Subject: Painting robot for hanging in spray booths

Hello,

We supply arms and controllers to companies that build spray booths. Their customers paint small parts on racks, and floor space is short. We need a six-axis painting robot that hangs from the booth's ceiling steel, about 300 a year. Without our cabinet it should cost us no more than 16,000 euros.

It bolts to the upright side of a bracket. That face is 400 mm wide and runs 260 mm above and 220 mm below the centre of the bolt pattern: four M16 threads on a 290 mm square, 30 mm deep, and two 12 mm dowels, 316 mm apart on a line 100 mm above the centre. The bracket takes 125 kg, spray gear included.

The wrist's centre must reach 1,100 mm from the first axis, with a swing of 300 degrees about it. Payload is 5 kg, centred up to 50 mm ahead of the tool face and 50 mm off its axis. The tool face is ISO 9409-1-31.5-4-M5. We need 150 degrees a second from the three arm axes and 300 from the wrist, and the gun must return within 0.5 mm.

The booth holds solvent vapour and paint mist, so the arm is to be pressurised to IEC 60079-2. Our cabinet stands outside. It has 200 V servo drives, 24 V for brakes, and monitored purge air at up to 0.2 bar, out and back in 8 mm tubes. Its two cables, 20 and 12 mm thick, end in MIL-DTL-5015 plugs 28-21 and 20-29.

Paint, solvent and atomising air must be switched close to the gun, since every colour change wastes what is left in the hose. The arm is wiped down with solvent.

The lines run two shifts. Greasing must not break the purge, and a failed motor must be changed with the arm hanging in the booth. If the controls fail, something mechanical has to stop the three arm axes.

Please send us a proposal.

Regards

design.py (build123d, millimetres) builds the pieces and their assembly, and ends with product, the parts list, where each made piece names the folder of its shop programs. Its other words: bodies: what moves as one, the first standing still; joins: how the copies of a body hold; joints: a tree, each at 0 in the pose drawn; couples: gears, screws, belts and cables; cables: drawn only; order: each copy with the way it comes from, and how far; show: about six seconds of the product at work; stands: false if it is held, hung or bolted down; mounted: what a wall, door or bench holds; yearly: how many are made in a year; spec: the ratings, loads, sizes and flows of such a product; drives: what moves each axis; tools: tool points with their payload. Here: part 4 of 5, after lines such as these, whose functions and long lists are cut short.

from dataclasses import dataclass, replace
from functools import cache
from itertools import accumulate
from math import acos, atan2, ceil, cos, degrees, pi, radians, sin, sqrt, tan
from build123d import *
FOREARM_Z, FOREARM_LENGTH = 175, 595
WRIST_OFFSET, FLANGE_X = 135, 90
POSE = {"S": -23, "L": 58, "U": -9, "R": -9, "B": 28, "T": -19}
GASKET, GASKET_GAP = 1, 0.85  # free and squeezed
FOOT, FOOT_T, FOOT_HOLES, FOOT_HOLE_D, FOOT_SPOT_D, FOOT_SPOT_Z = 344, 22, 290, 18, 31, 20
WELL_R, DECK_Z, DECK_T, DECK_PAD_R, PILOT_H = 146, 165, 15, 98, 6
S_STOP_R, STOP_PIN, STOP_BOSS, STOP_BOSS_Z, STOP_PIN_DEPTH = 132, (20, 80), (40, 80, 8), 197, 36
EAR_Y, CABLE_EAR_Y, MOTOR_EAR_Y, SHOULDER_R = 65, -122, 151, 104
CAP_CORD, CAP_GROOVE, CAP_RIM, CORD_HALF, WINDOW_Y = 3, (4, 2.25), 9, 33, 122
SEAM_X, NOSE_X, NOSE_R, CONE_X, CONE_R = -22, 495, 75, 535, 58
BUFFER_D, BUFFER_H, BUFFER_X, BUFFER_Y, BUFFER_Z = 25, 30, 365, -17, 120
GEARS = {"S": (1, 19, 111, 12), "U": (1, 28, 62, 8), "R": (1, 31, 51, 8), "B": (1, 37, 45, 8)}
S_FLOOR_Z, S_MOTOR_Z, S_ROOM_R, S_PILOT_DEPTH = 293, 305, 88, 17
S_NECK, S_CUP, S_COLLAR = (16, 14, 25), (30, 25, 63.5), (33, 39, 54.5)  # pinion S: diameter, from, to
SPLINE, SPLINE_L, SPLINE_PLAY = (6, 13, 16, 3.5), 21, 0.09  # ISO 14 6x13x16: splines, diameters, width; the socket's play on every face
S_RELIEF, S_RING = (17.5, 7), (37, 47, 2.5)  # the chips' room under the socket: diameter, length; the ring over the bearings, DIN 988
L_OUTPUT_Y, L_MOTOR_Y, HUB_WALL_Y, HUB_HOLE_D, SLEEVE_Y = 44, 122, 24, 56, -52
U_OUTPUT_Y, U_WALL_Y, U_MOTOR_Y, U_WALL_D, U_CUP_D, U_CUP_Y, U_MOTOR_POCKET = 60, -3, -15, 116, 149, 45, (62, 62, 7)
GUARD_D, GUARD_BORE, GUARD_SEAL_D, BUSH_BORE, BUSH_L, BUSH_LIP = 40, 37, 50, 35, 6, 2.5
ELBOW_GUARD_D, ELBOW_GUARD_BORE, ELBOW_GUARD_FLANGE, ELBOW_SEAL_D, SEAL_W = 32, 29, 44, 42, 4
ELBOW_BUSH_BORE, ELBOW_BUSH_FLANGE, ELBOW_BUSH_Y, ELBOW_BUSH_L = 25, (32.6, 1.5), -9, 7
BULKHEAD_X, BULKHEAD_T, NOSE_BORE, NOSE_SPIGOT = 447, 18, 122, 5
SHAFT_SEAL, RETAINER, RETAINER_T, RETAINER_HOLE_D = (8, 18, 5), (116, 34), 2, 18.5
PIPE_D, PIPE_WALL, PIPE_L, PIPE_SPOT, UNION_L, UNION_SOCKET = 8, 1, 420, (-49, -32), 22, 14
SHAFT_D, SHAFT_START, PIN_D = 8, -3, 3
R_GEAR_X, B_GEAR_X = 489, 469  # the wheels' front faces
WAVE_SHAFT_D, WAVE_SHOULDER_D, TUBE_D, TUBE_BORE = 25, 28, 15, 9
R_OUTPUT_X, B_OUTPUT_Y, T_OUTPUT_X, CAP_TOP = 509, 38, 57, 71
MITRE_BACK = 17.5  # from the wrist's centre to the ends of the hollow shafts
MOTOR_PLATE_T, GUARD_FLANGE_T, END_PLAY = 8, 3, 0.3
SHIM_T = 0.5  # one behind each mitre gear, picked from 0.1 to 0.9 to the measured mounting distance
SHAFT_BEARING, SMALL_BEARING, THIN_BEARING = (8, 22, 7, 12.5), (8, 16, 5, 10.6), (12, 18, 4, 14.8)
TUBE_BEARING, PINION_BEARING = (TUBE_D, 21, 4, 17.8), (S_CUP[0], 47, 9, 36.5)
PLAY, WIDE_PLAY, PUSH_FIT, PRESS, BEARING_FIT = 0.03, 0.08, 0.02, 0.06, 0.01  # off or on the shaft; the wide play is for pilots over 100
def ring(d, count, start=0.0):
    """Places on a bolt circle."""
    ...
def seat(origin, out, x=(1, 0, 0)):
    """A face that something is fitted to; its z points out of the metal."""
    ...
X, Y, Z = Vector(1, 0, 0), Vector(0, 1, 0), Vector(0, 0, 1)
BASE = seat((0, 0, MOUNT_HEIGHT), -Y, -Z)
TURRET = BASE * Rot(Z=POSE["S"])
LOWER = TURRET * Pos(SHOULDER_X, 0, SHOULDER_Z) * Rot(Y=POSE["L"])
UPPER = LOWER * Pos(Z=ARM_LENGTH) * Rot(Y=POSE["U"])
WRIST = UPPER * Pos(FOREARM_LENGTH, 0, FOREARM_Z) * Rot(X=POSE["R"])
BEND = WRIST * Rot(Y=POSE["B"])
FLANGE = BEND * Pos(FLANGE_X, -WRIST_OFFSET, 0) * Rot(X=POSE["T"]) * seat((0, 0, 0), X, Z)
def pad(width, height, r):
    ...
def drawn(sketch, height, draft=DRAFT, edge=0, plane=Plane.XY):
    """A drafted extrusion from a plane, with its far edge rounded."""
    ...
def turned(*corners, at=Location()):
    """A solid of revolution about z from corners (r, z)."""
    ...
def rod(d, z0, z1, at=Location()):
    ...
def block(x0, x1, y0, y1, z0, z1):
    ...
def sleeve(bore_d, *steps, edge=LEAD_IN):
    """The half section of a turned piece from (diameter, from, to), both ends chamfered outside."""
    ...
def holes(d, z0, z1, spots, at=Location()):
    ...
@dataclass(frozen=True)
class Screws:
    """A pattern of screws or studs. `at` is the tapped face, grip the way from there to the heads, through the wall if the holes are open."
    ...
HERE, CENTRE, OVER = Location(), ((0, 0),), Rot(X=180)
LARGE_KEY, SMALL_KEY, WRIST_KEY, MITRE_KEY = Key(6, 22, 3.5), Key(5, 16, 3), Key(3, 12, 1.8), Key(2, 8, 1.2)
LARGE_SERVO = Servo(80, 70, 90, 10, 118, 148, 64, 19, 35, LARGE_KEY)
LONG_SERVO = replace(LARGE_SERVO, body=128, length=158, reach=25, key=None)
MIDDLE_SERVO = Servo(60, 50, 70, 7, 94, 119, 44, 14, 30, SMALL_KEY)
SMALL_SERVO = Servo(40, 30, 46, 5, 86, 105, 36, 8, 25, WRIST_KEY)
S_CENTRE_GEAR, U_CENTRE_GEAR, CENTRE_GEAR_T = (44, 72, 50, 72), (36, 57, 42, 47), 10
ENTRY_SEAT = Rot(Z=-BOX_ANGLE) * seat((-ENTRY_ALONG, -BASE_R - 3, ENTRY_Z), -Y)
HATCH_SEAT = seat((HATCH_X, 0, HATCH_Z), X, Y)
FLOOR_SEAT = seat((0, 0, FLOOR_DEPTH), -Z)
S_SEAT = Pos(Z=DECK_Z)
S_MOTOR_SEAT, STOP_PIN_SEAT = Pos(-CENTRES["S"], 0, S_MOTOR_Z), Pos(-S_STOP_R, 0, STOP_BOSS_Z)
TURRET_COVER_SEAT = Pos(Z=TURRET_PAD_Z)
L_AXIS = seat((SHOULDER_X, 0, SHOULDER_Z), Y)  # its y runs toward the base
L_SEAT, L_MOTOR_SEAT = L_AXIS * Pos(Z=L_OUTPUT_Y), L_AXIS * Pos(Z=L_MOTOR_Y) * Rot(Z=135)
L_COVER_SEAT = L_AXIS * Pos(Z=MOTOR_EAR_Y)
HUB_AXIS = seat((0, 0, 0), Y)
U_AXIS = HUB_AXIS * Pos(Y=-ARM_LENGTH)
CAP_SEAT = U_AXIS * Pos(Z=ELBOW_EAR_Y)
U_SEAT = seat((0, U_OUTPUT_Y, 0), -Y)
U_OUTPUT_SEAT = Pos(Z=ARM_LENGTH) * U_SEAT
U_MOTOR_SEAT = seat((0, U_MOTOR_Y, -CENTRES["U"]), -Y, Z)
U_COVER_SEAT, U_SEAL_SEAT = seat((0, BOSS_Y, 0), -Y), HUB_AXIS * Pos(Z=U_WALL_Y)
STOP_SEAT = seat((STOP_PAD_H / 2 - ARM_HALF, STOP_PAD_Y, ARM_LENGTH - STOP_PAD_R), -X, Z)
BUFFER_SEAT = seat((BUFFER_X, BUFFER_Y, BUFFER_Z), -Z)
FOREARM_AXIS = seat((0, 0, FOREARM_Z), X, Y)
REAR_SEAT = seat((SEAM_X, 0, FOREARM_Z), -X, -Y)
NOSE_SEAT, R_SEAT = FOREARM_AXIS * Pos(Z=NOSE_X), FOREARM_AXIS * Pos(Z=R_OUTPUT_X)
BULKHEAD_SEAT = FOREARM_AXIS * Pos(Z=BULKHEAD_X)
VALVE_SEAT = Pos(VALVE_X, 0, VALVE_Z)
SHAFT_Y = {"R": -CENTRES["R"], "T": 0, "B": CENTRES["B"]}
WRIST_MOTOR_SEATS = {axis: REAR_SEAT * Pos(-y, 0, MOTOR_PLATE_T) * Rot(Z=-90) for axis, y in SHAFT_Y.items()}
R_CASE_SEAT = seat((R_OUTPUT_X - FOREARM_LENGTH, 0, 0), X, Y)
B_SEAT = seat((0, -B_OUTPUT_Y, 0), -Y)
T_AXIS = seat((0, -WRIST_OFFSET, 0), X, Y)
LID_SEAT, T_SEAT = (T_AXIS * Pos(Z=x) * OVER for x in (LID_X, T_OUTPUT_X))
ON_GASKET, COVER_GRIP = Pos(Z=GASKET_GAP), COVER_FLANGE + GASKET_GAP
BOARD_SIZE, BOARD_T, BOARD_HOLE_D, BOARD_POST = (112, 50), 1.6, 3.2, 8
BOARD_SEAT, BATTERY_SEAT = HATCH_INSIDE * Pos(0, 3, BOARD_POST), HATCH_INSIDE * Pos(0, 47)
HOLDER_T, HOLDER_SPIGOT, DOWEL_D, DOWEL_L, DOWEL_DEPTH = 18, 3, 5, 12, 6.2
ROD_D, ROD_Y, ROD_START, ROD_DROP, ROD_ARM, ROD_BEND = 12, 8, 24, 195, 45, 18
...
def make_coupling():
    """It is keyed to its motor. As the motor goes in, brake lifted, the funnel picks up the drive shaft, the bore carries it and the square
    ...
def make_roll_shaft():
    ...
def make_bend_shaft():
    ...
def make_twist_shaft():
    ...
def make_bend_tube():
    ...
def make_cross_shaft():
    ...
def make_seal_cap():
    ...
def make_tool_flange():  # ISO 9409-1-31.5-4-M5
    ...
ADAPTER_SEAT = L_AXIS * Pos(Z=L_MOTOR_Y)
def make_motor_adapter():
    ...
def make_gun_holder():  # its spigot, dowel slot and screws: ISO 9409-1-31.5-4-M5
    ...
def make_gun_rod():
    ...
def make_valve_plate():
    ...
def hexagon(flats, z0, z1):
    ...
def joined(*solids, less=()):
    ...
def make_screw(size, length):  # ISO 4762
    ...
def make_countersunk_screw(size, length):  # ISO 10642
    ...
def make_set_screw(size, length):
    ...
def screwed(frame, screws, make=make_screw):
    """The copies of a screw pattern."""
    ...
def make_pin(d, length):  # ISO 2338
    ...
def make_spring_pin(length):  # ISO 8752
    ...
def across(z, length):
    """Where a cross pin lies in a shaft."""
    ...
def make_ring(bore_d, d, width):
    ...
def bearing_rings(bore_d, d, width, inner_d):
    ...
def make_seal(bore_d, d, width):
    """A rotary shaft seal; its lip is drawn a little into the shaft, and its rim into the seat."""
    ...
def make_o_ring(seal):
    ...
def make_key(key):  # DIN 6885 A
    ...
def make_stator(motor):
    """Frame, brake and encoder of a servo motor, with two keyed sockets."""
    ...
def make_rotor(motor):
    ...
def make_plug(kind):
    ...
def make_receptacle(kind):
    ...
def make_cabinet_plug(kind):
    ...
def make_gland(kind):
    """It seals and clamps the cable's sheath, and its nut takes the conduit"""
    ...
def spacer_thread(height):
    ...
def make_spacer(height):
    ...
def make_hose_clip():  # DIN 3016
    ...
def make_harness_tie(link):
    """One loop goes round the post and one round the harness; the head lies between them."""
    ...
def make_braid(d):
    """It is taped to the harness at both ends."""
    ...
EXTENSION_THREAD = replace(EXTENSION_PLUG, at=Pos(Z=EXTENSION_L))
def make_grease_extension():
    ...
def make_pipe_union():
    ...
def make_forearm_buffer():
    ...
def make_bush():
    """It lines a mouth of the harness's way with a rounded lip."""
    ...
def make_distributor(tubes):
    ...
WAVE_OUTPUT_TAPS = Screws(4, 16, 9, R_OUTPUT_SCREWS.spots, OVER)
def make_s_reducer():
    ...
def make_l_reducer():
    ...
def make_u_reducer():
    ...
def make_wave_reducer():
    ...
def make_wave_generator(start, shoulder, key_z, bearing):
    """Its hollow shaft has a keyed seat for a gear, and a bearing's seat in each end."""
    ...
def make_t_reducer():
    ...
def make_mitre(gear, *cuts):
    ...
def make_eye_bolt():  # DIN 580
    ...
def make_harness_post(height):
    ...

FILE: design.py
def make_earth_lug():
    """A ring terminal whose barrel is bent upright."""
    return joined(drawn(Pos(0.5, 0) * pad(9, 8, 3), LUG_T, 0), block(5 - LUG_T, 5, -1, 1, 0, 7), rod(4.5, 6, LUG_L, Pos(6.5, 0)), less=[rod(4.3, 0, LUG_T)])


def make_fitting(stud, flats, nut, d, length, bore_d=0):
    """A fitting that screws in by its hexagon."""
    return joined(turned(*sleeve(0, (stud.size, -stud.length, 0), (d, 0, length))), hexagon(flats, 0, nut), less=[rod(bore_d, -stud.length - 1, length + 1)] if bore_d else [])


def make_elbow_fitting():
    return joined(make_fitting(VALVE_PILOTS, 10, 4, 9, 16), turned(*sleeve(0, (10, -5.5, 16)), at=seat((0, 0, 12), -X, Y)), less=[rod(6, 8, 17, seat((0, 0, 12), -X, Y))])


def make_access_plug():  # DIN 908
    return turned_piece(sleeve(0, (ACCESS_PLUG.size, -ACCESS_PLUG.length, 0), (25, 0, 4)), hexagon(10, -3, 4))


def make_board_post():
    return joined(hexagon(5.5, 0, BOARD_POST), rod(BOARD_POSTS.size, -BOARD_POSTS.length, 0), less=[rod(BOARD_SCREWS.size, BOARD_POST - 6, BOARD_POST)])


def make_battery():
    return joined(drawn(pad(76, 14, 3), BATTERY_SCREWS.grip, 0), drawn(pad(56, 31, 2), 17, 0, 1.5), less=BATTERY_SCREWS.passages(HERE))


def make_valve_block():
    length, width, height = VALVE_BLOCK
    valves = [solid for y in VALVE_YS for solid in (Pos(0, y) * hexagon(24, height, height + 6), turned(*sleeve(0, (23, height, VALVE_H), edge=1), at=Pos(0, y)))]
    return joined(drawn(pad(length, width, 2), height, 0), *valves, *holes(13, -13, 0, VALVE_PORTS[1].spots, VALVE_PORTS[1].at),
                  less=[*VALVE_SCREWS.passages(inside(BLOCK_SEAT, VALVE_SCREWS)), *(hole for ports in (VALVE_PILOTS, *VALVE_PORTS) for hole in ports.tapped())])


def make_regulator():
    body = turned(*sleeve(0, (REGULATOR_STUD.size, -REGULATOR_STUD.length, 0), (50, 0, 6), (46, 6, 9), (50, 9, 24), (30, 24, 36)))
    return joined(body, drawn(pad(32, 32, 3), 26, 0, 1, Plane.XY.offset(35)), *holes(6, 24, 28, ring(41, 6, 30)),
                  *(at * hexagon(12, -7, 0) for at in REGULATOR_PORTS))


def make_gun():
    """An automatic air spray gun; it sprays along z and hangs on the rod through y."""
    axis = Pos(GUN_AXIS, 0)
    barrel = turned((0, -62), (8, -62), (8, -52), (5, -52), (5, -48), (15, -48), (17, -46), (17, -20), (13, -18), (13, 30), (17, 30), (17, 44), (12, 47), (3, 50), (0, 50), at=axis)
    horns = [drawn(Pos(GUN_AXIS + s * 10, 0) * pad(6, 9, 2), 14, 6, plane=Plane.XY.offset(44)) for s in (1, -1)]
    knobs = [turned(*sleeve(0, (6, 0, 23), (13, 23, 32)), at=axis * seat((0, 0, 8), Y * s)) for s in (1, -1)]
    nipples = [seat((0, y, z), -X, Y) * solid for y, z in GUN_PORTS for solid in (hexagon(10, 11, 19), rod(7, 19, 30))]
    return joined(drawn(Pos(9, 0) * pad(42, 22, 3), 40, 0, plane=Plane.XY.offset(GUN_TOP - 40)), barrel, *horns, *knobs, *nipples,
                  less=[rod(ROD_D, -20, 20, seat((0, 0, 0), Y)), *GUN_SCREW.tapped(), *GUN_EARTH.tapped(), rod(1.3, 44, 51, axis)])


# ---------------------------------------------------------------- where the drives sit
def half_pitch(teeth):
    return Rot(Z=180 / teeth)


S_MOTOR, L_MOTOR, U_MOTOR = TURRET * S_MOTOR_SEAT, TURRET * L_MOTOR_SEAT, UPPER * U_MOTOR_SEAT
R_MOTOR, T_MOTOR, B_MOTOR = (UPPER * at for at in WRIST_MOTOR_SEATS.values())
U_ROTOR = U_MOTOR * half_pitch(GEARS["U"][1])
S_PINION_AT, U_PINION_AT = S_MOTOR * Pos(Z=S_PINION_Z - S_MOTOR_Z), U_ROTOR * Pos(Z=U_MOTOR_Y - U_OUTPUT_Y + U_CENTRE_GEAR[3] - 1)
L_INPUT = L_MOTOR * Pos(Z=L_OUTPUT_Y - L_MOTOR_Y)
SHAFTS = {axis: UPPER * FOREARM_AXIS * Pos(y, 0) for axis, y in SHAFT_Y.items()}
COUPLINGS = {axis: at * Pos(Z=COUPLING_X) for axis, at in SHAFTS.items()}
ROTORS = {axis: at * Pos(Z=SEAM_X - MOTOR_PLATE_T) * OVER for axis, at in SHAFTS.items()}
BEARINGS = {axis: at * Pos(Z=BULKHEAD_X - SHAFT_BEARING[2]) for axis, at in SHAFTS.items()}
NOSE_BEARINGS = {axis: SHAFTS[axis] * Pos(Z=x) for axis, x in (("R", NOSE_X - NOSE_SPIGOT), ("B", NOSE_X - NOSE_SPIGOT), ("T", TUBE_END - SMALL_BEARING[2]))}
R_WHEEL_AT, R_PINION_AT = (SHAFTS[axis] * Pos(Z=R_GEAR_X) * OVER for axis in "TR")
B_WHEEL_AT, B_PINION_AT = (SHAFTS[axis] * Pos(Z=B_GEAR_X) * OVER for axis in "TB")
APEX = SHAFTS["T"] * Pos(Z=FOREARM_LENGTH) * OVER
B_INPUT, CROSS = (WRIST * seat((0, 0, 0), -Y, -X) * Rot(Z=-POSE["R"]) * half_pitch(gear.teeth) for gear in (B_MITRE, SMALL_MITRE))
TUBE_BEARINGS = [SHAFTS["T"] * Pos(Z=x) for x in (R_INPUT_START, R_INPUT_END - TUBE_BEARING[2])]
CROSS_BEARINGS = [CROSS * Pos(Z=y) for y in (MITRE_BACK, B_INPUT_END - THIN_BEARING[2])]
CROSS_END, T_INPUT = CROSS * Pos(Z=WRIST_OFFSET) * OVER, BEND * T_AXIS * Rot(Z=POSE["B"] - POSE["R"])
SMALL_MITRES, SPINDLE = (APEX, CROSS, CROSS_END, T_INPUT), FLANGE * Pos(Z=-FLANGE_X)
WRIST_KEYS = [*(ROTORS[axis] * SMALL_SERVO.key_seat() for axis in "RBT"), R_WHEEL_AT * WRIST_KEY.at(WAVE_SHAFT_D, WHEEL_KEY_Z),
              *(SHAFTS["T"] * at for at in TUBE_KEYS), B_INPUT * WRIST_KEY.at(WAVE_SHAFT_D, MITRE_KEY_Z)]
BASE_TUBE, SLEEVE = BASE * S_SEAT * Pos(Z=-GUARD_FLANGE_T), LOWER * HUB_AXIS * Pos(Z=SLEEVE_Y + GUARD_FLANGE_T) * OVER
BUSHES = (BASE * DECK_UNDERSIDE, BASE_TUBE * Pos(Z=BASE_TUBE_L), SLEEVE * Pos(Z=SLEEVE_L), SLEEVE * OVER, LOWER * CAP_SEAT)
POWER_INLET, SIGNAL_INLET = (BASE * r.screws().at for r in RECEPTACLES.values())
POWER_GLAND, SIGNAL_GLAND = (BASE * r.gland_thread().places()[0] for r in RECEPTACLES.values())
SMALL_MITRE_KEYS = [at * MITRE_KEY.at(SHAFT_D, SMALL_MITRE_KEY_Z) for at in SMALL_MITRES]
TURRET_DISTRIBUTOR, ARM_DISTRIBUTOR = (frame * stud.places()[0] for frame, stud in zip((TURRET, UPPER), DISTRIBUTORS))
BLOCK, GUN = UPPER * BLOCK_SEAT, FLANGE * GUN_SEAT
SQUEEZED = Pos(Z=(GASKET_GAP - GASKET) / 2)
MOTORS = {"S": (LONG_SERVO, S_MOTOR), "L": (LARGE_SERVO, L_MOTOR), "U": (MIDDLE_SERVO, U_MOTOR),
          "R": (SMALL_SERVO, R_MOTOR), "B": (SMALL_SERVO, B_MOTOR), "T": (SMALL_SERVO, T_MOTOR)}
FRAMES = {"base": BASE, "turret": TURRET, "lower arm": LOWER, "upper arm": UPPER, "wrist": WRIST, "bend": BEND, "flange": FLANGE}
EARTHED = (*zip(FRAMES, FRAMES.values(), EARTHS), ("base", BASE, FOOT_EARTH), ("upper arm", UPPER, FOREARM_EARTH), ("flange", FLANGE, HOLDER_EARTH), ("flange", GUN, GUN_EARTH),
           ("base", BASE, ENTRY_EARTH), ("base", BASE, CONNECTOR_EARTH))
EARTH_LUGS = [frame * screws.places()[0] * Rot(Z=screws.spots[0][2]) for _, frame, screws in EARTHED]
POST_FEET = [frame * screws.places()[0] * Rot(Z=turn) for frame, screws, (_, _, turn, _) in zip(FRAMES.values(), POSTS, HARNESS_TIES.values())]
TIE_SEATS = {link: foot * Pos(Z=height) for foot, (link, (_, height, _, _)) in zip(POST_FEET, HARNESS_TIES.items())}
CLIP_POSTS = [FRAMES[link] * at for link, at in CLIP_FEET]
CLIPS = [at * Pos(Z=CLIP_POST) for at in CLIP_POSTS]
# where braid guards the harness: in the bushes of axis S, and in the shoulder's sleeve and both ends of the elbow's tube
WIDE_BRAIDS = [BASE * Pos(Z=z) for z in (DECK_Z - DECK_T - 2, S_MOTOR_Z + 6 - BRAID_L)]
NARROW_BRAIDS = [LOWER * at * Pos(Z=y) for at, y in ((HUB_AXIS, -69), (U_AXIS, 31), (U_AXIS, -10))]
SOCKETS = {axis: [at * socket for socket in motor.sockets()] for axis, (motor, at) in MOTORS.items()}

if __name__ == "__main__":
    s_case, s_output, s_input = make_s_reducer()
    l_case, l_output, l_input = make_l_reducer()
    u_case, u_output, u_input = make_u_reducer()
    wave_case, wave_output = make_wave_reducer()
    t_case, t_output, t_input = make_t_reducer()
    r_input = make_wave_generator(*(x - R_OUTPUT_X for x in (R_INPUT_START, R_GEAR_X, R_GEAR_X - WHEEL_KEY_Z)), TUBE_BEARING)
    b_input = make_wave_generator(*(y - B_OUTPUT_Y for y in (MITRE_BACK, B_MITRE.back, MITRE_KEY_Z)), THIN_BEARING)
    b_mitre = make_mitre(B_MITRE, WRIST_KEY.way(B_MITRE.bore, 0, B_MITRE.back), *MITRE_SCREW.tapped())
    small_mitre = make_mitre(SMALL_MITRE, MITRE_KEY.way(SMALL_MITRE.bore, 0, SMALL_MITRE.back), *SMALL_MITRE_SCREW.tapped())
    (shaft_inner, shaft_outer), (small_inner, small_outer), (thin_inner, thin_outer) = (bearing_rings(*b) for b in (SHAFT_BEARING, SMALL_BEARING, THIN_BEARING))
    (tube_inner, tube_outer), (pinion_inner, pinion_outer) = bearing_rings(*TUBE_BEARING), bearing_rings(*PINION_BEARING)
    large_seal, pin, dowel = make_seal(GUARD_D, GUARD_SEAL_D, SEAL_W), make_spring_pin(COUPLING_D), make_pin(DOWEL_D, DOWEL_L)
    coupling, eye_bolt, post, elbow_fitting = make_coupling(), make_eye_bolt(), make_board_post(), make_elbow_fitting()
    lug, shoulder_pad, bush, clip = make_earth_lug(), make_shoulder_stop_pad(), make_bush(), make_hose_clip()
    air_fitting, nipple = make_fitting(AIR_PORTS, 17, 7, 15, AIR_FITTING_L, 8), make_fitting(VALVE_PORTS[0], 12, 9, 10, NIPPLE_L, 4)

    assembly = Compound(children=[
        BASE * make_base(),  # Base-1
        *[BASE * place * Pos(Z=FOOT_SPOT_Z) * make_ring(17, 30, 3) for place in FOOT_BOLTS.places()],  # Foot washer
        *screwed(BASE, FOOT_BOLTS),  # Foot bolt
        BASE * FLOOR_SEAT * SQUEEZED * make_floor_gasket(),  # Floor gasket-1
        BASE * FLOOR_SEAT * ON_GASKET * make_floor_plate(),  # Floor plate-1
        *screwed(BASE, FLOOR_SCREWS),  # Floor screw
        BASE * HATCH_SEAT * SQUEEZED * make_hatch_gasket(),  # Hatch gasket-1
        BASE * HATCH_SEAT * ON_GASKET * make_hatch(),  # Hatch-1
        *screwed(BASE, HATCH_SCREWS),  # Hatch screw
        *[BASE * place * post for place in BOARD_POSTS.places()],  # Board post
        BASE * BOARD_SEAT * make_encoder_board(),  # Encoder board-1
        *screwed(BASE, BOARD_SCREWS),  # Board screw
        BASE * BATTERY_SEAT * make_battery(),  # Battery pack-1
        *screwed(BASE, BATTERY_SCREWS),  # Battery screw
        BASE * ENTRY_SEAT * SQUEEZED * make_entry_gasket(),  # Entry gasket-1
        BASE * ENTRY_SEAT * ON_GASKET * make_entry_plate(),  # Entry plate-1
        *screwed(BASE, ENTRY_SCREWS),  # Entry screw
        POWER_GLAND * make_gland("Power"),  # Power gland-1
        SIGNAL_GLAND * make_gland("Signal"),  # Signal gland-1
        *[BASE * place * make_spacer(CONNECTOR_POST) for place in CONNECTOR_POSTS.places()],  # Connector post
        BASE * CONNECTOR_SEAT * make_connector_plate(),  # Connector plate-1
        *screwed(BASE, CONNECTOR_SCREWS),  # Connector plate screw
        POWER_INLET * make_receptacle("Power"),  # Power receptacle-1
        SIGNAL_INLET * make_receptacle("Signal"),  # Signal receptacle-1
        *[screw for r in RECEPTACLES.values() for screw in screwed(BASE, r.screws())],  # Receptacle screw
        POWER_INLET * make_cabinet_plug("Power"),  # Power connector-1
        SIGNAL_INLET * make_cabinet_plug("Signal"),  # Signal connector-1
        *[BASE * place * air_fitting for place in AIR_PORTS.places()],  # Air fitting
        BASE_TUBE * make_base_guard_tube(),  # Base guard tube-1
        *[at * bush for at in BUSHES],  # Harness bush
        BASE * STOP_PIN_SEAT * Pos(Z=-STOP_PIN_DEPTH) * make_pin(*STOP_PIN),  # Stop pin-1

        BASE * S_SEAT * s_output,  # Reducer S carrier-1
        TURRET * S_SEAT * s_case,  # Reducer S case-1
        TURRET * S_SEAT * s_input,  # Reducer S input-1
        *screwed(BASE, S_OUTPUT_SCREWS),  # Carrier screw S
        *screwed(TURRET, S_CASE_SCREWS),  # Case screw S
        TURRET * S_WHEEL_SCREWS.at * make_s_wheel(),  # Gear S-1
        *screwed(TURRET, S_WHEEL_SCREWS),  # Gear screw S

        S_MOTOR * make_stator(LONG_SERVO),  # Motor S stator-1
        S_MOTOR * make_rotor(LONG_SERVO),  # Motor S rotor-1
        *screwed(TURRET, S_MOTOR_SCREWS),  # Motor screw S
        S_PINION_AT * make_s_pinion(),  # Pinion S-1
        S_PINION_AT * Pos(Z=S_CUP[2]) * make_ring(S_RING[0], S_RING[1] - WIDE_PLAY, S_RING[2]),  # Pinion ring-1
        *[S_PINION_AT * Pos(Z=z) * pinion_inner for z in S_BEARING_ZS],  # Pinion bearing inner ring
        *[S_PINION_AT * Pos(Z=z) * pinion_outer for z in S_BEARING_ZS],  # Pinion bearing outer ring
        TURRET * make_turret(),  # Turret-1
        TURRET * Pos(Z=S_MOTOR_Z) * OVER * large_seal,  # Turret seal-1
        *screwed(TURRET, S_DOG),  # Turret stop screw
        *[screwed(frame, port.plug, make_set_screw)[0] for frame, port in zip((TURRET, BASE), S_GREASE)],  # Grease plug S
        *[TURRET * screws.at * shoulder_pad for screws in SHOULDER_STOP_SCREWS],  # Shoulder stop pad
        *[screw for screws in SHOULDER_STOP_SCREWS for screw in screwed(TURRET, screws)],  # Shoulder stop screw
        *[TURRET * place * eye_bolt for place in EYES.places()],  # Eye bolt
        TURRET * TURRET_COVER_SEAT * SQUEEZED * make_turret_gasket(),  # Turret gasket-1
        TURRET * TURRET_COVER_SEAT * ON_GASKET * make_turret_cover(),  # Turret cover-1
        *screwed(TURRET, TURRET_COVER_SCREWS),  # Turret cover screw

        TURRET * L_SEAT * l_case,  # Reducer L case-1
        LOWER * L_OUTPUT_SCREWS.at * l_output,  # Reducer L carrier-1
        L_INPUT * l_input,  # Reducer L input-1
        *screwed(L_INPUT, L_INPUT_SCREW, make_set_screw),  # Input screw L
        *screwed(LOWER, L_OUTPUT_SCREWS),  # Carrier screw L
        TURRET * ADAPTER_SEAT * make_motor_adapter(),  # Motor adapter-1
        *screwed(TURRET, L_CASE_SCREWS),  # Case screw L
        TURRET * GROMMET_SEAT * OVER * make_ring(EXTENSION_D - 0.4, GROMMET_D + 0.4, GROMMET_L),  # Extension grommet-1
        TURRET * L_GREASE[0].plug.at * make_grease_extension(),  # Grease extension-1
        *[screwed(frame, plug, make_set_screw)[0] for frame, plug in ((TURRET, EXTENSION_PLUG), (LOWER, L_GREASE[1].plug))],  # Grease plug L
        L_MOTOR * make_stator(LARGE_SERVO),  # Motor L stator-1
        L_MOTOR * make_rotor(LARGE_SERVO),  # Motor L rotor-1
        L_MOTOR * LARGE_SERVO.key_seat() * make_key(LARGE_KEY),  # Large key-1
        *screwed(TURRET, L_MOTOR_SCREWS),  # Motor screw L
        TURRET * L_COVER_SEAT * SQUEEZED * make_shoulder_gasket(),  # Shoulder gasket-1
        TURRET * L_COVER_SEAT * ON_GASKET * make_shoulder_motor_cover(),  # Shoulder motor cover-1
        *screwed(TURRET, L_COVER_SCREWS),  # Shoulder cover screw
        TURRET * L_AXIS * Pos(Z=-EAR_Y) * OVER * large_seal,  # Shoulder seal-1
        SLEEVE * make_shoulder_sleeve(),  # Shoulder sleeve-1
        LOWER * make_lower_arm(),  # Lower arm-1
        LOWER * STOP_SEAT * make_stop_pad(),  # Stop pad-1
        *screwed(LOWER, STOP_SCREWS),  # Stop screw
        LOWER * CAP_SEAT * Pos(Z=CAP_GROOVE[1] / 2) * make_cap_seal(),  # Cap O-ring-1
        LOWER * CAP_SEAT * make_elbow_cap(),  # Elbow cap-1
        *screwed(LOWER, CAP_SCREWS),  # Elbow cap screw
        LOWER * U_OUTPUT_SEAT * Pos(Z=-GUARD_FLANGE_T) * make_elbow_guard_tube(),  # Elbow guard tube-1

        LOWER * U_OUTPUT_SEAT * u_output,  # Reducer U output-1
        UPPER * U_SEAT * u_case,  # Reducer U case-1
        UPPER * U_WHEEL_SCREWS.at * Pos(Z=-U_CENTRE_GEAR[3]) * u_input,  # Reducer U input-1
        *screwed(LOWER, U_OUTPUT_SCREWS),  # Output screw U
        *screwed(UPPER, U_CASE_SCREWS),  # Case screw U
        UPPER * U_WHEEL_SCREWS.at * make_u_wheel(),  # Gear U-1
        *screwed(UPPER, U_WHEEL_SCREWS),  # Gear screw U
        U_MOTOR * make_stator(MIDDLE_SERVO),  # Motor U stator-1
        U_ROTOR * make_rotor(MIDDLE_SERVO),  # Motor U rotor-1
        *screwed(UPPER, U_MOTOR_SCREWS),  # Motor screw U
        U_ROTOR * MIDDLE_SERVO.key_seat() * make_key(SMALL_KEY),  # Small key-1
        U_PINION_AT * make_u_pinion(),  # Pinion U-1
        *screwed(U_PINION_AT, U_PINION[2], make_set_screw),  # Pinion screw U
        UPPER * make_upper_arm(),  # Upper arm-1
        UPPER * U_SEAL_SEAT * Pos(Z=-SEAL_W) * make_seal(ELBOW_GUARD_D, ELBOW_SEAL_D, SEAL_W),  # Elbow seal-1
        UPPER * seat((0, ELBOW_BUSH_Y, 0), -Y) * make_elbow_bush(),  # Elbow bush-1
        UPPER * BUFFER_SEAT * make_forearm_buffer(),  # Forearm buffer-1
        *[screwed(frame, port.plug, make_set_screw)[0] for frame, port in zip((UPPER, LOWER), U_GREASE)],  # Grease plug U
        *[screwed(UPPER, plug, make_set_screw)[0] for plug in NOSE_GREASE],  # Grease plug R
        UPPER * ACCESS_PLUG.places()[0] * make_access_plug(),  # Access plug-1
        UPPER * U_COVER_SEAT * SQUEEZED * make_elbow_gasket(),  # Elbow gasket-1
        UPPER * U_COVER_SEAT * ON_GASKET * make_elbow_motor_cover(),  # Elbow motor cover-1
        *screwed(UPPER, U_COVER_SCREWS),  # Elbow cover screw

        *[UPPER * REAR_SEAT * Pos(*spot, -DOWEL_L / 2) * dowel for spot in PLATE_DOWELS],  # Plate dowel
        UPPER * REAR_SEAT * make_motor_plate(),  # Motor plate-1
        *screwed(UPPER, PLATE_SCREWS),  # Motor plate screw
        UPPER * PIPE_UNION.at * make_pipe_union(),  # Pipe union-1
        UPPER * PIPE_UNION.at * Pos(Z=UNION_L - UNION_SOCKET) * make_purge_pipe(),  # Purge pipe-1
        R_MOTOR * make_stator(SMALL_SERVO),  # Motor R stator-1
        B_MOTOR * make_stator(SMALL_SERVO),  # Motor B stator-1
        T_MOTOR * make_stator(SMALL_SERVO),  # Motor T stator-1
        ROTORS["R"] * make_rotor(SMALL_SERVO),  # Motor R rotor-1
        ROTORS["B"] * make_rotor(SMALL_SERVO),  # Motor B rotor-1
        ROTORS["T"] * make_rotor(SMALL_SERVO),  # Motor T rotor-1
        *[screw for screws in WRIST_MOTOR_SCREWS for screw in screwed(UPPER, screws)],  # Wrist motor screw
        *[places[0] * make_plug("Power") for places in SOCKETS.values()],  # Power plug
        *[places[1] * make_plug("Encoder") for places in SOCKETS.values()],  # Encoder plug
        *[COUPLINGS[axis] * coupling for axis in "RBT"],  # Coupling
        *[screwed(COUPLINGS[axis], COUPLING_SCREW, make_set_screw)[0] for axis in "RBT"],  # Coupling screw
        *[at * make_key(WRIST_KEY) for at in WRIST_KEYS],  # Wrist key
        SHAFTS["R"] * make_roll_shaft(),  # Roll shaft-1
        SHAFTS["B"] * make_bend_shaft(),  # Bend shaft-1
        SHAFTS["T"] * make_twist_shaft(),  # Twist shaft-1
        *[BEARINGS[axis] * Pos(Z=-SHAFT_SEAL_STEPS[0][1]) * make_seal(*SHAFT_SEAL) for axis in "RBT"],  # Shaft seal
        *[BEARINGS[axis] * shaft_inner for axis in "RBT"],  # Shaft bearing inner ring
        *[BEARINGS[axis] * shaft_outer for axis in "RBT"],  # Shaft bearing outer ring
        UPPER * BULKHEAD_SEAT * make_bearing_retainer(),  # Bearing retainer-1
        *screwed(UPPER, RETAINER_SCREWS),  # Retainer screw
        *[NOSE_BEARINGS[axis] * small_inner for axis in "RBT"],  # Front bearing inner ring
        *[NOSE_BEARINGS[axis] * small_outer for axis in "RBT"],  # Front bearing outer ring
        R_PINION_AT * make_r_pinion(),  # Pinion R-1
        B_PINION_AT * make_b_pinion(),  # Pinion B-1
        *[at * across(PINION_PIN_Z, COUPLING_D) * pin for at in (R_PINION_AT, B_PINION_AT)],  # Pinion pin
        UPPER * REAR_SEAT * SQUEEZED * make_rear_gasket(),  # Rear gasket-1
        UPPER * REAR_SEAT * ON_GASKET * make_rear_cover(),  # Rear cover-1
        *screwed(UPPER, REAR_SCREWS),  # Rear cover screw

        *[UPPER * NOSE_SEAT * Pos(*spot, -DOWEL_L / 2) * dowel for spot in NOSE_DOWELS],  # Nose dowel
        UPPER * NOSE_SEAT * make_nose_cone(),  # Nose cone-1
        *screwed(UPPER, NOSE_SCREWS),  # Nose screw
        UPPER * R_OUTPUT_SCREWS.at * OVER * wave_output,  # Reducer R flexspline-1
        WRIST * R_CASE_SEAT * wave_case,  # Reducer R case-1
        UPPER * R_SEAT * r_input,  # Reducer R input-1
        *screwed(UPPER, R_OUTPUT_SCREWS),  # Flexspline screw R
        *screwed(WRIST, R_CASE_SCREWS),  # Case screw R
        R_WHEEL_AT * make_r_wheel(),  # Gear R-1
        *screwed(R_WHEEL_AT, R_WHEEL[2], make_set_screw),  # Gear screw R
        B_WHEEL_AT * make_b_wheel(),  # Gear B-1
        *screwed(B_WHEEL_AT, B_WHEEL[2], make_set_screw),  # Gear screw B
        SHAFTS["T"] * make_bend_tube(),  # Bend tube-1
        *[place * tube_inner for place in TUBE_BEARINGS],  # Tube bearing inner ring
        *[place * tube_outer for place in TUBE_BEARINGS],  # Tube bearing outer ring
        *[place * thin_inner for place in CROSS_BEARINGS],  # Thin bearing inner ring
        *[place * thin_outer for place in CROSS_BEARINGS],  # Thin bearing outer ring
        *[at * b_mitre for at in (APEX, B_INPUT)],  # Bend mitre gear
        *[at * Pos(Z=B_MITRE.back - SHIM_T) * make_ring(B_MITRE.bore, 35, SHIM_T) for at in (APEX, B_INPUT)],  # Bend shim
        *[screwed(at, MITRE_SCREW, make_set_screw)[0] for at in (APEX, B_INPUT)],  # Mitre screw
        *[at * small_mitre for at in SMALL_MITRES],  # Small mitre gear
        APEX * Pos(Z=MITRE_BACK - SHIM_T) * make_ring(SHAFT_D, 10, SHIM_T),  # Narrow shim-1
        *[at * Pos(Z=MITRE_BACK - SHIM_T) * make_ring(SHAFT_D, 14, SHIM_T) for at in SMALL_MITRES[1:]],  # Small shim
        *[at * make_key(MITRE_KEY) for at in SMALL_MITRE_KEYS],  # Small mitre key
        *[screwed(at, SMALL_MITRE_SCREW, make_set_screw)[0] for at in SMALL_MITRES],  # Small mitre screw
        WRIST * make_wrist_body(),  # Wrist body-1
        *[screwed(WRIST, plug, make_set_screw)[0] for plug in WRIST_GREASE],  # Grease plug B

        WRIST * B_SEAT * wave_output,  # Reducer B flexspline-1
        BEND * B_SEAT * wave_case,  # Reducer B case-1
        B_INPUT * Pos(Z=B_OUTPUT_Y) * b_input,  # Reducer B input-1
        *screwed(WRIST, B_OUTPUT_SCREWS),  # Flexspline screw B
        *screwed(BEND, B_CASE_SCREWS),  # Case screw B
        BEND * make_bend_housing(),  # Bend housing-1
        CROSS * make_cross_shaft(),  # Cross shaft-1
        BEND * T_SEAT * t_case,  # Reducer T case-1
        SPINDLE * T_OUTPUT_SCREWS.at * OVER * t_output,  # Reducer T flexspline-1
        T_INPUT * T_OUTPUT_SCREWS.at * OVER * t_input,  # Reducer T input-1
        *screwed(SPINDLE, T_OUTPUT_SCREWS),  # Flange screw
        BEND * T_AXIS * make_seal_cap(),  # Seal cap-1
        BEND * T_AXIS * Pos(Z=CAP_TOP) * OVER * large_seal,  # Flange seal-1
        *screwed(BEND, SEAL_CAP_SCREWS),  # Seal cap screw
        SPINDLE * make_tool_flange(),  # Tool flange-1
        BEND * LID_SEAT * SQUEEZED * make_lid_gasket(),  # Lid gasket-1
        BEND * LID_SEAT * ON_GASKET * make_wrist_lid(),  # Wrist lid-1
        *screwed(BEND, LID_SCREWS, make_countersunk_screw),  # Lid screw
        *[screwed(BEND, plug, make_set_screw)[0] for plug in (BEND_GREASE, LID_PLUG)],  # Grease plug T

        BASE * S_OUTPUT_RING.place() * make_o_ring(S_OUTPUT_RING),  # Output O-ring S-1
        TURRET * S_CASE_RING.place() * make_o_ring(S_CASE_RING),  # Case O-ring S-1
        TURRET * S_MOTOR_RING.place() * make_o_ring(S_MOTOR_RING),  # Motor O-ring S-1
        LOWER * L_OUTPUT_RING.place() * make_o_ring(L_OUTPUT_RING),  # Output O-ring L-1
        TURRET * L_CASE_RING.place() * make_o_ring(L_CASE_RING),  # Case O-ring L-1
        TURRET * ADAPTER_RING.place() * make_o_ring(ADAPTER_RING),  # Adapter O-ring-1
        TURRET * L_MOTOR_RING.place() * make_o_ring(L_MOTOR_RING),  # Motor O-ring L-1
        LOWER * U_OUTPUT_RING.place() * make_o_ring(U_OUTPUT_RING),  # Output O-ring U-1
        UPPER * U_CASE_RING.place() * make_o_ring(U_CASE_RING),  # Case O-ring U-1
        UPPER * U_MOTOR_RING.place() * make_o_ring(U_MOTOR_RING),  # Motor O-ring U-1
        UPPER * NOSE_RING.place() * make_o_ring(NOSE_RING),  # Nose O-ring-1
        UPPER * NOSE_SEAT * R_OUTPUT_RING.place() * make_o_ring(R_OUTPUT_RING),  # Output O-ring R-1
        WRIST * R_CASE_RING.place() * make_o_ring(R_CASE_RING),  # Case O-ring R-1
        WRIST * B_OUTPUT_RING.place() * make_o_ring(B_OUTPUT_RING),  # Output O-ring B-1
        BEND * B_CASE_RING.place() * make_o_ring(B_CASE_RING),  # Case O-ring B-1
        *[at * lug for at in EARTH_LUGS],  # Earth lug
        *[at * Pos(Z=LUG_T) * make_screw(FOOT_EARTH.size, FOOT_EARTH.length) for at in EARTH_LUGS],  # Earth screw
        *[at * make_harness_post(POST_HS["Long"]) for at in POST_FEET[::2]],  # Long harness post
        *[at * make_harness_post(POST_HS["Short"]) for at in POST_FEET[1::2]],  # Short harness post
        TIE_SEATS["Base"] * make_harness_tie("Base"),  # Base harness tie-1
        TIE_SEATS["Turret"] * make_harness_tie("Turret"),  # Turret harness tie-1
        TIE_SEATS["Lower arm"] * make_harness_tie("Lower arm"),  # Lower arm harness tie-1
        TIE_SEATS["Upper arm"] * make_harness_tie("Upper arm"),  # Upper arm harness tie-1
        *[at * make_braid(TRUNK_D) for at in WIDE_BRAIDS],  # Wide harness braid
        *[at * make_braid(ARM_TRUNK_D) for at in NARROW_BRAIDS],  # Narrow harness braid
        TURRET_DISTRIBUTOR * make_distributor(TURRET_TUBES),  # Turret purge distributor-1
        ARM_DISTRIBUTOR * make_distributor(ARM_TUBES),  # Arm purge distributor-1

        FLANGE * Pos(*TOOL_DOWEL, -DOWEL_L / 2) * dowel,  # Tool dowel-1
        FLANGE * make_gun_holder(),  # Gun holder-1
        *screwed(FLANGE, TOOL_SCREWS),  # Tool screw
        FLANGE * ROD_SEAT * make_gun_rod(),  # Gun rod-1
        *screwed(FLANGE, ROD_SCREW, make_set_screw),  # Rod screw
        GUN * make_gun(),  # Spray gun-1
        *screwed(GUN, GUN_SCREW, make_set_screw),  # Gun screw
        FLANGE * REGULATOR_STUD.at * make_regulator(),  # Paint regulator-1
        UPPER * VALVE_SEAT * make_valve_plate(),  # Valve plate-1
        *screwed(UPPER, VALVE_PLATE_SCREWS),  # Valve plate screw
        BLOCK * make_valve_block(),  # Valve block-1
        *screwed(UPPER, VALVE_SCREWS),  # Valve screw
        *[BLOCK * place * elbow_fitting for place in VALVE_PILOTS.places()],  # Elbow fitting
        *[BLOCK * place * nipple for ports in VALVE_PORTS for place in ports.places()],  # Hose nipple
        *[at * make_spacer(CLIP_POST) for at in CLIP_POSTS],  # Clip post
        *[at * clip for at in CLIPS],  # Hose clip

        *[screwed(at, CLIP_SCREW)[0] for at in CLIPS],  # Clip screw
    ])


# ---------------------------------------------------------------- parts list
# name: body, frame, pattern
CAP_SCREW_SETS = {
    "Foot bolt": ("base", BASE, FOOT_BOLTS), "Floor screw": ("base", BASE, FLOOR_SCREWS), "Hatch screw": ("base", BASE, HATCH_SCREWS),
    "Board screw": ("base", BASE, BOARD_SCREWS), "Battery screw": ("base", BASE, BATTERY_SCREWS), "Entry screw": ("base", BASE, ENTRY_SCREWS),
    "Carrier screw S": ("base", BASE, S_OUTPUT_SCREWS), "Case screw S": ("turret", TURRET, S_CASE_SCREWS), "Gear screw S": ("gear S", TURRET, S_WHEEL_SCREWS),
    "Turret stop screw": ("turret", TURRET, S_DOG), "Motor screw S": ("turret", TURRET, S_MOTOR_SCREWS), "Turret cover screw": ("turret", TURRET, TURRET_COVER_SCREWS),
    "Carrier screw L": ("lower arm", LOWER, L_OUTPUT_SCREWS), "Case screw L": ("turret", TURRET, L_CASE_SCREWS), "Motor screw L": ("turret", TURRET, L_MOTOR_SCREWS),
    "Shoulder cover screw": ("turret", TURRET, L_COVER_SCREWS), "Elbow cap screw": ("lower arm", LOWER, CAP_SCREWS), "Stop screw": ("lower arm", LOWER, STOP_SCREWS),
    "Output screw U": ("lower arm", LOWER, U_OUTPUT_SCREWS), "Case screw U": ("upper arm", UPPER, U_CASE_SCREWS), "Gear screw U": ("gear U", UPPER, U_WHEEL_SCREWS),
    "Motor screw U": ("upper arm", UPPER, U_MOTOR_SCREWS), "Elbow cover screw": ("upper arm", UPPER, U_COVER_SCREWS),
    "Motor plate screw": ("upper arm", UPPER, PLATE_SCREWS), "Rear cover screw": ("upper arm", UPPER, REAR_SCREWS), "Nose screw": ("upper arm", UPPER, NOSE_SCREWS),
    "Flexspline screw R": ("upper arm", UPPER, R_OUTPUT_SCREWS), "Case screw R": ("wrist", WRIST, R_CASE_SCREWS),
    "Flexspline screw B": ("wrist", WRIST, B_OUTPUT_SCREWS), "Case screw B": ("bend", BEND, B_CASE_SCREWS), "Flange screw": ("flange", SPINDLE, T_OUTPUT_SCREWS),
    "Seal cap screw": ("bend", BEND, SEAL_CAP_SCREWS), "Lid screw": ("bend", BEND, LID_SCREWS), "Tool screw": ("flange", FLANGE, TOOL_SCREWS),
    "Valve plate screw": ("upper arm", UPPER, VALVE_PLATE_SCREWS), "Valve screw": ("upper arm", UPPER, VALVE_SCREWS),
    "Connector plate screw": ("base", BASE, CONNECTOR_SCREWS), "Retainer screw": ("upper arm", UPPER, RETAINER_SCREWS)}
SET_SCREW_SETS = {
    "Input screw L": ("rotor L", L_INPUT, L_INPUT_SCREW), "Pinion screw U": ("rotor U", U_PINION_AT, U_PINION[2]),
    "Gear screw R": ("gear R", R_WHEEL_AT, R_WHEEL[2]), "Gear screw B": ("gear B", B_WHEEL_AT, B_WHEEL[2]),
    "Rod screw": ("flange", FLANGE, ROD_SCREW), "Gun screw": ("flange", GUN, GUN_SCREW)}
# name: the body and the pattern of each plug
PLUG_SETS = {
    "Grease plug S": (("turret", S_GREASE[0].plug), ("base", S_GREASE[1].plug)), "Grease plug L": (("turret", EXTENSION_PLUG), ("lower arm", L_GREASE[1].plug)),
    "Grease plug U": (("upper arm", U_GREASE[0].plug), ("lower arm", U_GREASE[1].plug)), "Grease plug R": [("upper arm", plug) for plug in NOSE_GREASE],
    "Grease plug B": [("wrist", plug) for plug in WRIST_GREASE], "Grease plug T": (("bend", BEND_GREASE), ("bend", LID_PLUG))}
SCREW_SETS = CAP_SCREW_SETS | SET_SCREW_SETS
O_RINGS = {
    "base": {"Output O-ring S": S_OUTPUT_RING},
    "turret": {"Case O-ring S": S_CASE_RING, "Motor O-ring S": S_MOTOR_RING, "Case O-ring L": L_CASE_RING, "Adapter O-ring": ADAPTER_RING, "Motor O-ring L": L_MOTOR_RING},
    "lower arm": {"Output O-ring L": L_OUTPUT_RING, "Output O-ring U": U_OUTPUT_RING},
    "upper arm": {"Case O-ring U": U_CASE_RING, "Motor O-ring U": U_MOTOR_RING, "Nose O-ring": NOSE_RING, "Output O-ring R": R_OUTPUT_RING},
    "wrist": {"Case O-ring R": R_CASE_RING, "Output O-ring B": B_OUTPUT_RING}, "bend": {"Case O-ring B": B_CASE_RING}}
PAINT = "#d9dbdc paint"


def copies(name, count):
    return [f"{name}-{k + 1}" for k in range(count)]


def one(*names):
    return [name if "-" in name[-3:] or name[0] == "@" else name + "-1" for name in names]


def made(material, finish, *names):
    return {name: {"folder": name.lower().replace(" ", "_"), "material": material, "finish": finish} for name in names}


def bought(name, material, finish, grams=None, threads=None):
    return {"bought": name, "material": material, "finish": finish} | ({"grams": grams} if grams else {}) | ({"threads": threads} if threads else {})


def unit(axis, name, **parts):
    """The parts of a bought reducer, each as (grams, threads)."""
    return {f"Reducer {axis} {part}": bought(name, "alloy steel 42CrMo4", "steel", *data) for part, data in parts.items()}


def servo(axis, watts, stator, rotor):
    name = f"AC servo motor 200 V {watts} W, 6000 rpm at most, with shaft seal, 24 V brake and absolute encoder"
    name += "" if MOTORS[axis][0].key else ", shaft splined ISO 14 {}x{}x{}".format(*SPLINE)
    return {f"Motor {axis} stator": bought(name, "aluminium 6063-T6", "black paint", stator), f"Motor {axis} rotor": bought(name, "steel C45", "steel", rotor)}


def seal(*sizes):
    return bought("rotary shaft seal {}x{}x{}".format(*sizes), "rubber FKM", "black rubber")


def connector(kind, insert, receptacle, plug):
    """A receptacle and the plug of the cabinet's cable, with their grams, and the cable's gland."""
    r = RECEPTACLES[kind]
    female = r.thread().threads()
    male = [thread | {"male": True} for thread in female]
    return {f"{kind} receptacle": bought(f"flanged receptacle MIL-DTL-5015 {insert}", "aluminium 6061-T6", "nickel", receptacle, male),
            f"{kind} connector": bought(f"cable plug MIL-DTL-5015 {insert}", "aluminium 6061-T6", "nickel", plug, female),
            f"{kind} gland": bought(f"Ex e cable gland M{r.gland}x1.5, IP66, with clamp for cable {r.cable} and conduit fitting", "brass C360", "nickel",
                                    threads=r.gland_thread().stud())}


def rings(name, entry):
    return {f"{name} inner ring": entry, f"{name} outer ring": entry}


def standard(norm, screws):
    return {"bought": f"{norm} M{screws.size}x{screws.length}", "finish": "blackened steel" if screws is FOOT_BOLTS else "zinc steel"}


PIECES = {
    # the castings are solution-treated and aged to T6 before they are milled
    **made("aluminium A356", PAINT, "Base", "Turret", "Lower arm", "Upper arm", "Wrist body", "Bend housing",
           "Turret cover", "Shoulder motor cover", "Elbow cap", "Elbow motor cover", "Rear cover"),
    **made("aluminium 6061-T6", PAINT, "Nose cone", "Seal cap", "Wrist lid", "Hatch"),
    **made("aluminium 6061-T6", "aluminium", "Motor adapter", "Motor plate", "Gun holder"),
    **made("mild steel S235", PAINT, "Floor plate", "Entry plate"),
    **made("rubber FKM", "black rubber", *(f"{name} gasket" for name in ("Floor", "Hatch", "Entry", "Turret", "Shoulder", "Elbow", "Rear", "Lid"))),
    **made("case-hardening steel 16MnCr5", "steel", *(f"{kind} {axis}" for axis in GEARS for kind in ("Gear", "Pinion"))),
    **made("steel C45", "blackened steel", "Base guard tube", "Shoulder sleeve", "Elbow guard tube", "Coupling", "Roll shaft", "Bend shaft", "Twist shaft",
           "Bend tube", "Cross shaft"),
    **made("mild steel S235", "zinc steel", "Connector plate", "Bearing retainer"),
    **made("TPU", "white plastic", "Stop pad"), **made("TPU", "black plastic", "Shoulder stop pad"), **made("acetal (POM)", "white plastic", "Elbow bush"),
    **made("FR4", "green plastic", "Encoder board"),
    **made("stainless steel 304", "stainless steel", "Gun rod", "Valve plate", "Purge pipe"), **made("stainless steel 420", "stainless steel", "Tool flange"),
    **servo("S", 1000, 2900, 700), **servo("L", 750, 2400, 600), **servo("U", 400, 1400, 300),
    **servo("R", 100, 570, 130), **servo("B", 100, 570, 130), **servo("T", 100, 570, 130),
    **unit("S", "hollow cycloidal reducer, size 50C, 32.54:1, with main bearings", case=(4900,), carrier=(8800, S_OUTPUT_SCREWS.threads(OVER)),
           input=(600, S_WHEEL_SCREWS.threads(Pos(Z=S_CENTRE_GEAR[3])))),
    **unit("L", "cycloidal reducer, size 42N, 164.07:1, with main bearings", case=(1900,), carrier=(4200,), input=(170, L_INPUT_SCREW.threads())),
    **unit("U", "hollow strain wave reducer, size 32, 80:1, with crossed roller", case=(1050,), output=(1850, U_OUTPUT_SCREWS.threads(OVER)),
           input=(250, U_WHEEL_SCREWS.threads(Pos(Z=U_CENTRE_GEAR[3])))),
    **unit("R", "strain wave reducer, size 20, 50:1, with crossed roller and long hollow shaft", case=(380,), flexspline=(640, WAVE_OUTPUT_TAPS.threads()), input=(230,)),
    **unit("B", "strain wave reducer, size 20, 50:1, with crossed roller and hollow shaft", case=(380,), flexspline=(640, WAVE_OUTPUT_TAPS.threads()), input=(190,)),
    **unit("T", "strain wave reducer, size 14, 50:1, with crossed roller and input shaft", case=(390,), flexspline=(170, T_OUTPUT_SCREWS.threads(OVER)), input=(100,)),
    "Bend mitre gear": bought("hardened mitre gear, module 1.5, 30 teeth, bore 25 with keyway", "steel C45", "blackened steel", threads=MITRE_SCREW.threads()),
    "Small mitre gear": bought("hardened mitre gear, module 1, 20 teeth, bore 8 with keyway", "steel C45", "blackened steel", threads=SMALL_MITRE_SCREW.threads()),
    "Pinion ring": bought("support ring DIN 988 S {}x{}x{}".format(*S_RING), "spring steel", "steel"),
    **{f"{name} shim": bought(f"shim ring {size}x{SHIM_T}", "spring steel", "steel") for name, size in (("Bend", "DIN 988 25x35"), ("Small", "DIN 988 8x14"), ("Narrow", "8x10"))},
    **rings("Shaft bearing", {"bought": "BEARING 608"}), **rings("Front bearing", {"bought": "BEARING 688"}),
    **rings("Thin bearing", bought("thin ball bearing 6701, 12x18x4", "bearing steel 100Cr6", "steel")),
    **rings("Tube bearing", bought("thin ball bearing 6702, 15x21x4", "bearing steel 100Cr6", "steel")),
    **rings("Pinion bearing", bought("ball bearing 6906, 30x47x9", "bearing steel 100Cr6", "steel")),
    **{f"{name} seal": seal(GUARD_D, GUARD_SEAL_D, SEAL_W) for name in ("Turret", "Shoulder", "Flange")},
    "Elbow seal": seal(ELBOW_GUARD_D, ELBOW_SEAL_D, SEAL_W), "Shaft seal": seal(*SHAFT_SEAL),
    **{name: standard("ISO4762", screws) for name, (_, _, screws) in CAP_SCREW_SETS.items()},
    **{name: standard("ISO4026", screws) for name, (_, _, screws) in SET_SCREW_SETS.items()},
    "Wrist motor screw": standard("ISO4762", WRIST_MOTOR_SCREWS[0]), "Coupling screw": standard("ISO4026", COUPLING_SCREW), "Mitre screw": standard("ISO4026", MITRE_SCREW),
    "Small mitre screw": standard("ISO4026", SMALL_MITRE_SCREW), "Shoulder stop screw": standard("ISO4762", SHOULDER_STOP_SCREWS[0]), "Clip screw": standard("ISO4762", CLIP_SCREW),
    "Pinion pin": bought(f"slotted spring pin ISO 8752 {PIN_D}x{COUPLING_D}", "spring steel", "blackened steel"),
    "Lid screw": standard("ISO10642", LID_SCREWS), "Receptacle screw": standard("ISO4762", RECEPTACLES["Power"].screws()),
    **{f"{name} dowel": {"bought": f"ISO2338 {DOWEL_D}x{DOWEL_L}"} for name in ("Plate", "Nose", "Tool")},
    "Stop pin": {"bought": "ISO2338 {}x{}".format(*STOP_PIN)}, "Foot washer": {"bought": "ISO7089 M16"},
    "Eye bolt": bought("eye bolt DIN 580 M10", "steel C45", "zinc steel", threads=EYES.stud()),
    "Access plug": bought("screw plug DIN 908 M20x1.5", "mild steel S235", PAINT, threads=ACCESS_PLUG.stud()),
    **{name: bought("taper plug DIN 906 M8x1", "mild steel S235", "zinc steel", threads=LID_PLUG.stud()) for name in PLUG_SETS},
    "Grease extension": bought(f"extension for grease nipples M8x1, {EXTENSION_L} long", "free-cutting steel 11SMnPb30", "zinc steel",
                               threads=L_GREASE[0].plug.stud() + EXTENSION_THREAD.threads()),
    "Extension grommet": bought(f"sealing grommet {EXTENSION_D}x{GROMMET_D}x{GROMMET_L}", "rubber FKM", "black rubber"),
    "Forearm buffer": bought(f"polyurethane buffer {BUFFER_D}x{BUFFER_H}, 90 Shore A, with steel stud M6", "TPU", "black plastic", 22, BUFFER_STUD.stud()),
    "Hose clip": bought(f"cushioned hose clip DIN 3016 for {FEED_D}, hole M5", "mild steel S235", "zinc steel", 14),
    **{f"{name} post": bought(f"hexagon spacer M5x{height}, male and female", "free-cutting steel 11SMnPb30", "zinc steel",
                              threads=CONNECTOR_POSTS.stud() + spacer_thread(height).threads()) for name, height in (("Connector", CONNECTOR_POST), ("Clip", CLIP_POST))},
    "Pipe union": bought(f"compression union M12x1.5 for pipe {PIPE_D}, with push-in port for tube 4", "brass C360", "nickel", threads=PIPE_UNION.stud()),
    **{f"{link} harness tie": bought(f"double-loop cable tie {TIE_BAND[0]} wide, as tied in the {link.lower()}", "PA6", "white plastic") | {"flexible": True} for link in HARNESS_TIES},
    **{f"{size} harness braid": bought(f"braided PTFE sleeving {d}, {BRAID_L} long", "PTFE", "grey plastic") | {"flexible": True} for size, d in (("Wide", TRUNK_D), ("Narrow", ARM_TRUNK_D))},
    "Cap O-ring": bought(f"O-ring of cord {CAP_CORD}, 60 Shore A, 600 long", "rubber FKM", "black rubber"),
    **{name: bought(f"ORING {o.d}x{o.cord}", "rubber FKM", "black rubber") for seals in O_RINGS.values() for name, o in seals.items()},
    **{f"{name} key": bought(f"parallel key DIN 6885 A {key.width}x{key.width}x{key.length}", "steel C45", "steel")
       for name, key in (("Large", LARGE_KEY), ("Small", SMALL_KEY), ("Wrist", WRIST_KEY), ("Small mitre", MITRE_KEY))},
    **{f"{size} harness post": bought(f"hexagon spacer M6x{height}, male", "free-cutting steel 11SMnPb30", "zinc steel", threads=POSTS[0].stud())
       for size, height in POST_HS.items()},
    "Harness bush": bought(f"open snap bush for a hole of {GUARD_BORE}", "PA6", "black plastic"),
    **{f"{name} purge distributor": bought(f"push-in distributor with M6 stud, {tubes}, outlets throttled", "PBT-GF30", "black plastic", 18, DISTRIBUTORS[0].stud())
       for name, tubes in (("Turret", "tube 8 to 6, 4 and 4"), ("Arm", "tube 6 to three of 4"))},
    "Earth screw": standard("ISO4762", FOOT_EARTH), "Earth lug": bought("ring terminal M4 for 2.5 to 6 mm2, bent", "copper", "tin"),
    **connector("Power", "28-21, 37 contacts of 13 A, 500 V", 110, 210), **connector("Signal", "20-29, 17 contacts", 55, 110),
    "Air fitting": bought("push-in bulkhead fitting M12x1.5 for tube 8", "brass C360", "nickel", threads=AIR_PORTS.stud()),
    "Hose nipple": bought("hose nipple M8x1", "brass C360", "brass", threads=VALVE_PORTS[0].stud()),
    "Elbow fitting": bought("push-in swivel elbow M5 for tube 6", "PBT-GF30", "white plastic", 4, VALVE_PILOTS.stud()),
    "Board post": bought("hexagon spacer M3x8, male and female", "brass C360", "brass",
                         threads=BOARD_POSTS.stud() + Screws(BOARD_SCREWS.size, 6, 0, CENTRE, Pos(Z=BOARD_POST), 6).threads()),
    "Battery pack": bought("encoder battery pack 3.6 V, two AA primary lithium cells with fuse", "ABS", "black plastic", 45),
    "Power plug": bought("keyed motor plug with latch, 6 poles for power and brake", "PBT-GF30", "black plastic", 3),
    "Encoder plug": bought("keyed encoder plug with latch, 6 poles", "PBT-GF30", "grey plastic", 2),
    "Valve block": bought("valve block with three air-piloted valves, for paint, solvent and atomising air", "aluminium 6061-T6", "aluminium", 420,
                          [thread for ports in (VALVE_PILOTS, *VALVE_PORTS) for thread in ports.threads()]),
    "Paint regulator": bought("spring-set diaphragm paint regulator", "aluminium 6061-T6", "brass", 300, REGULATOR_STUD.stud()),
    "Spray gun": bought("automatic air spray gun, nozzle 1.3", "aluminium 6061-T6", "chrome", 440, GUN_SCREW.threads() + GUN_EARTH.threads()),
}


def wrist_line(n, axis, shaft, *more):
    """What turns with a wrist motor."""
    return one(f"Motor {axis} rotor", shaft, *(f"{name}-{n}" for name in ("Coupling", "Coupling screw", "Wrist key", "Shaft bearing inner ring", "Front bearing inner ring")), *more)


def mitre_parts(n):
    """A small mitre gear slides on its key until it sits on the shim that was picked, and its set screw keeps it there."""
    return f"Small shim-{n - 1}" if n > 1 else "Narrow shim-1", *(f"Small mitre {part}-{n}" for part in ("key", "gear", "screw"))


def earth_parts(n):
    """An earth lug with its screw and, in the four large links, the harness post."""
    posts = [f"{size} harness post-{k}" for k in (1, 2) for size in POST_HS]
    return [f"Earth lug-{n}", f"Earth screw-{n}", *posts[n - 1:n]]


def clip_parts(n):
    return [f"{name}-{n}" for name in ("Clip post", "Hose clip", "Clip screw")]


BODIES = {
    "base": one("Base"),
    "turret": one("Turret", "Reducer S case", "Motor S stator", *copies("Pinion bearing outer ring", 2), "Turret seal", *copies("Eye bolt", 2), "Turret gasket",
                  "Turret cover", "Reducer L case", "Motor adapter", "Motor L stator", "Shoulder gasket", "Shoulder motor cover", "Shoulder seal", "Turret purge distributor",
                  "Pinion ring", *copies("Shoulder stop pad", 2), *copies("Shoulder stop screw", 4), "Extension grommet", "Grease extension", "Turret harness tie"),
    "lower arm": one("Lower arm", "Reducer L carrier", "Shoulder sleeve", "Stop pad", "Cap O-ring", "Elbow cap", "Elbow guard tube", "Reducer U output",
                     *copies("Harness bush", 5)[2:], "Lower arm harness tie", *copies("Narrow harness braid", 3)),
    "upper arm": one("Upper arm", "Reducer U case", *(f"Motor {axis} stator" for axis in "URBT"), "Elbow seal", "Access plug", "Elbow gasket", "Elbow motor cover",
                     "Motor plate", *copies("Plate dowel", 2), *copies("Wrist motor screw", 6), *copies("Shaft seal", 3), *copies("Shaft bearing outer ring", 3),
                     *copies("Front bearing outer ring", 2), "Rear gasket", "Rear cover", "Nose cone", *copies("Nose dowel", 2), "Reducer R flexspline", "Valve plate",
                     "Valve block", *copies("Elbow fitting", 3), *copies("Hose nipple", 5), "Arm purge distributor", "Elbow bush", "Forearm buffer", "Bearing retainer",
                     "Pipe union", "Purge pipe", "Upper arm harness tie"),
    "wrist": one("Wrist body", "Reducer R case", "Reducer B flexspline"),
    "bend": one("Bend housing", "Reducer B case", "Reducer T case", "Seal cap", "Flange seal", "Lid gasket", "Wrist lid"),
    "flange": one("Tool flange", "Reducer T flexspline", "Tool dowel", "Gun holder", "Gun rod", "Spray gun", "Paint regulator"),
    "gear S": one("Reducer S input", "Gear S"), "rotor S": one("Motor S rotor", "Pinion S", *copies("Pinion bearing inner ring", 2)),
    "rotor L": one("Motor L rotor", "Large key", "Reducer L input"),
    "gear U": one("Reducer U input", "Gear U"), "rotor U": one("Motor U rotor", "Small key", "Pinion U"),
    "gear R": one("Reducer R input", "Gear R", "Wrist key-4", *copies("Tube bearing outer ring", 2)),
    "rotor R": wrist_line(1, "R", "Roll shaft", "Pinion R", "Pinion pin-1"),
    "gear B": one("Bend tube", "Gear B", "Wrist key-5", "Wrist key-6", *copies("Tube bearing inner ring", 2), "Front bearing outer ring-3", "Bend mitre gear-1",
                  "Bend shim-1", "Mitre screw-1"),
    "rotor B": wrist_line(2, "B", "Bend shaft", "Pinion B", "Pinion pin-2"),
    "input B": one("Reducer B input", "Wrist key-7", "Bend mitre gear-2", "Bend shim-2", "Mitre screw-2", *copies("Thin bearing outer ring", 2)),
    "rotor T": wrist_line(3, "T", "Twist shaft", *mitre_parts(1)),
    "cross shaft": one("Cross shaft", *mitre_parts(2), *mitre_parts(3), *copies("Thin bearing inner ring", 2)),
    "input T": one("Reducer T input", *mitre_parts(4)),
}
for screw_name, (screw_body, _, pattern) in SCREW_SETS.items():
    BODIES[screw_body] += copies(screw_name, len(pattern.spots))
for plug_name, plugs in PLUG_SETS.items():
    for number, (link, _) in enumerate(plugs, 1):
        BODIES[link].append(f"{plug_name}-{number}")
for number, (link, _) in enumerate(CLIP_FEET, 1):
    BODIES[link] += clip_parts(number)
for link, link_rings in O_RINGS.items():
    BODIES[link] += one(*link_rings)
for number, motor_axis in enumerate(MOTORS, 1):
    BODIES["turret" if motor_axis in "SL" else "upper arm"] += [f"{kind} plug-{number}" for kind in SOCKET_SIZES]
for number, (link, _, _) in enumerate(EARTHED, 1):
    BODIES[link] += earth_parts(number)
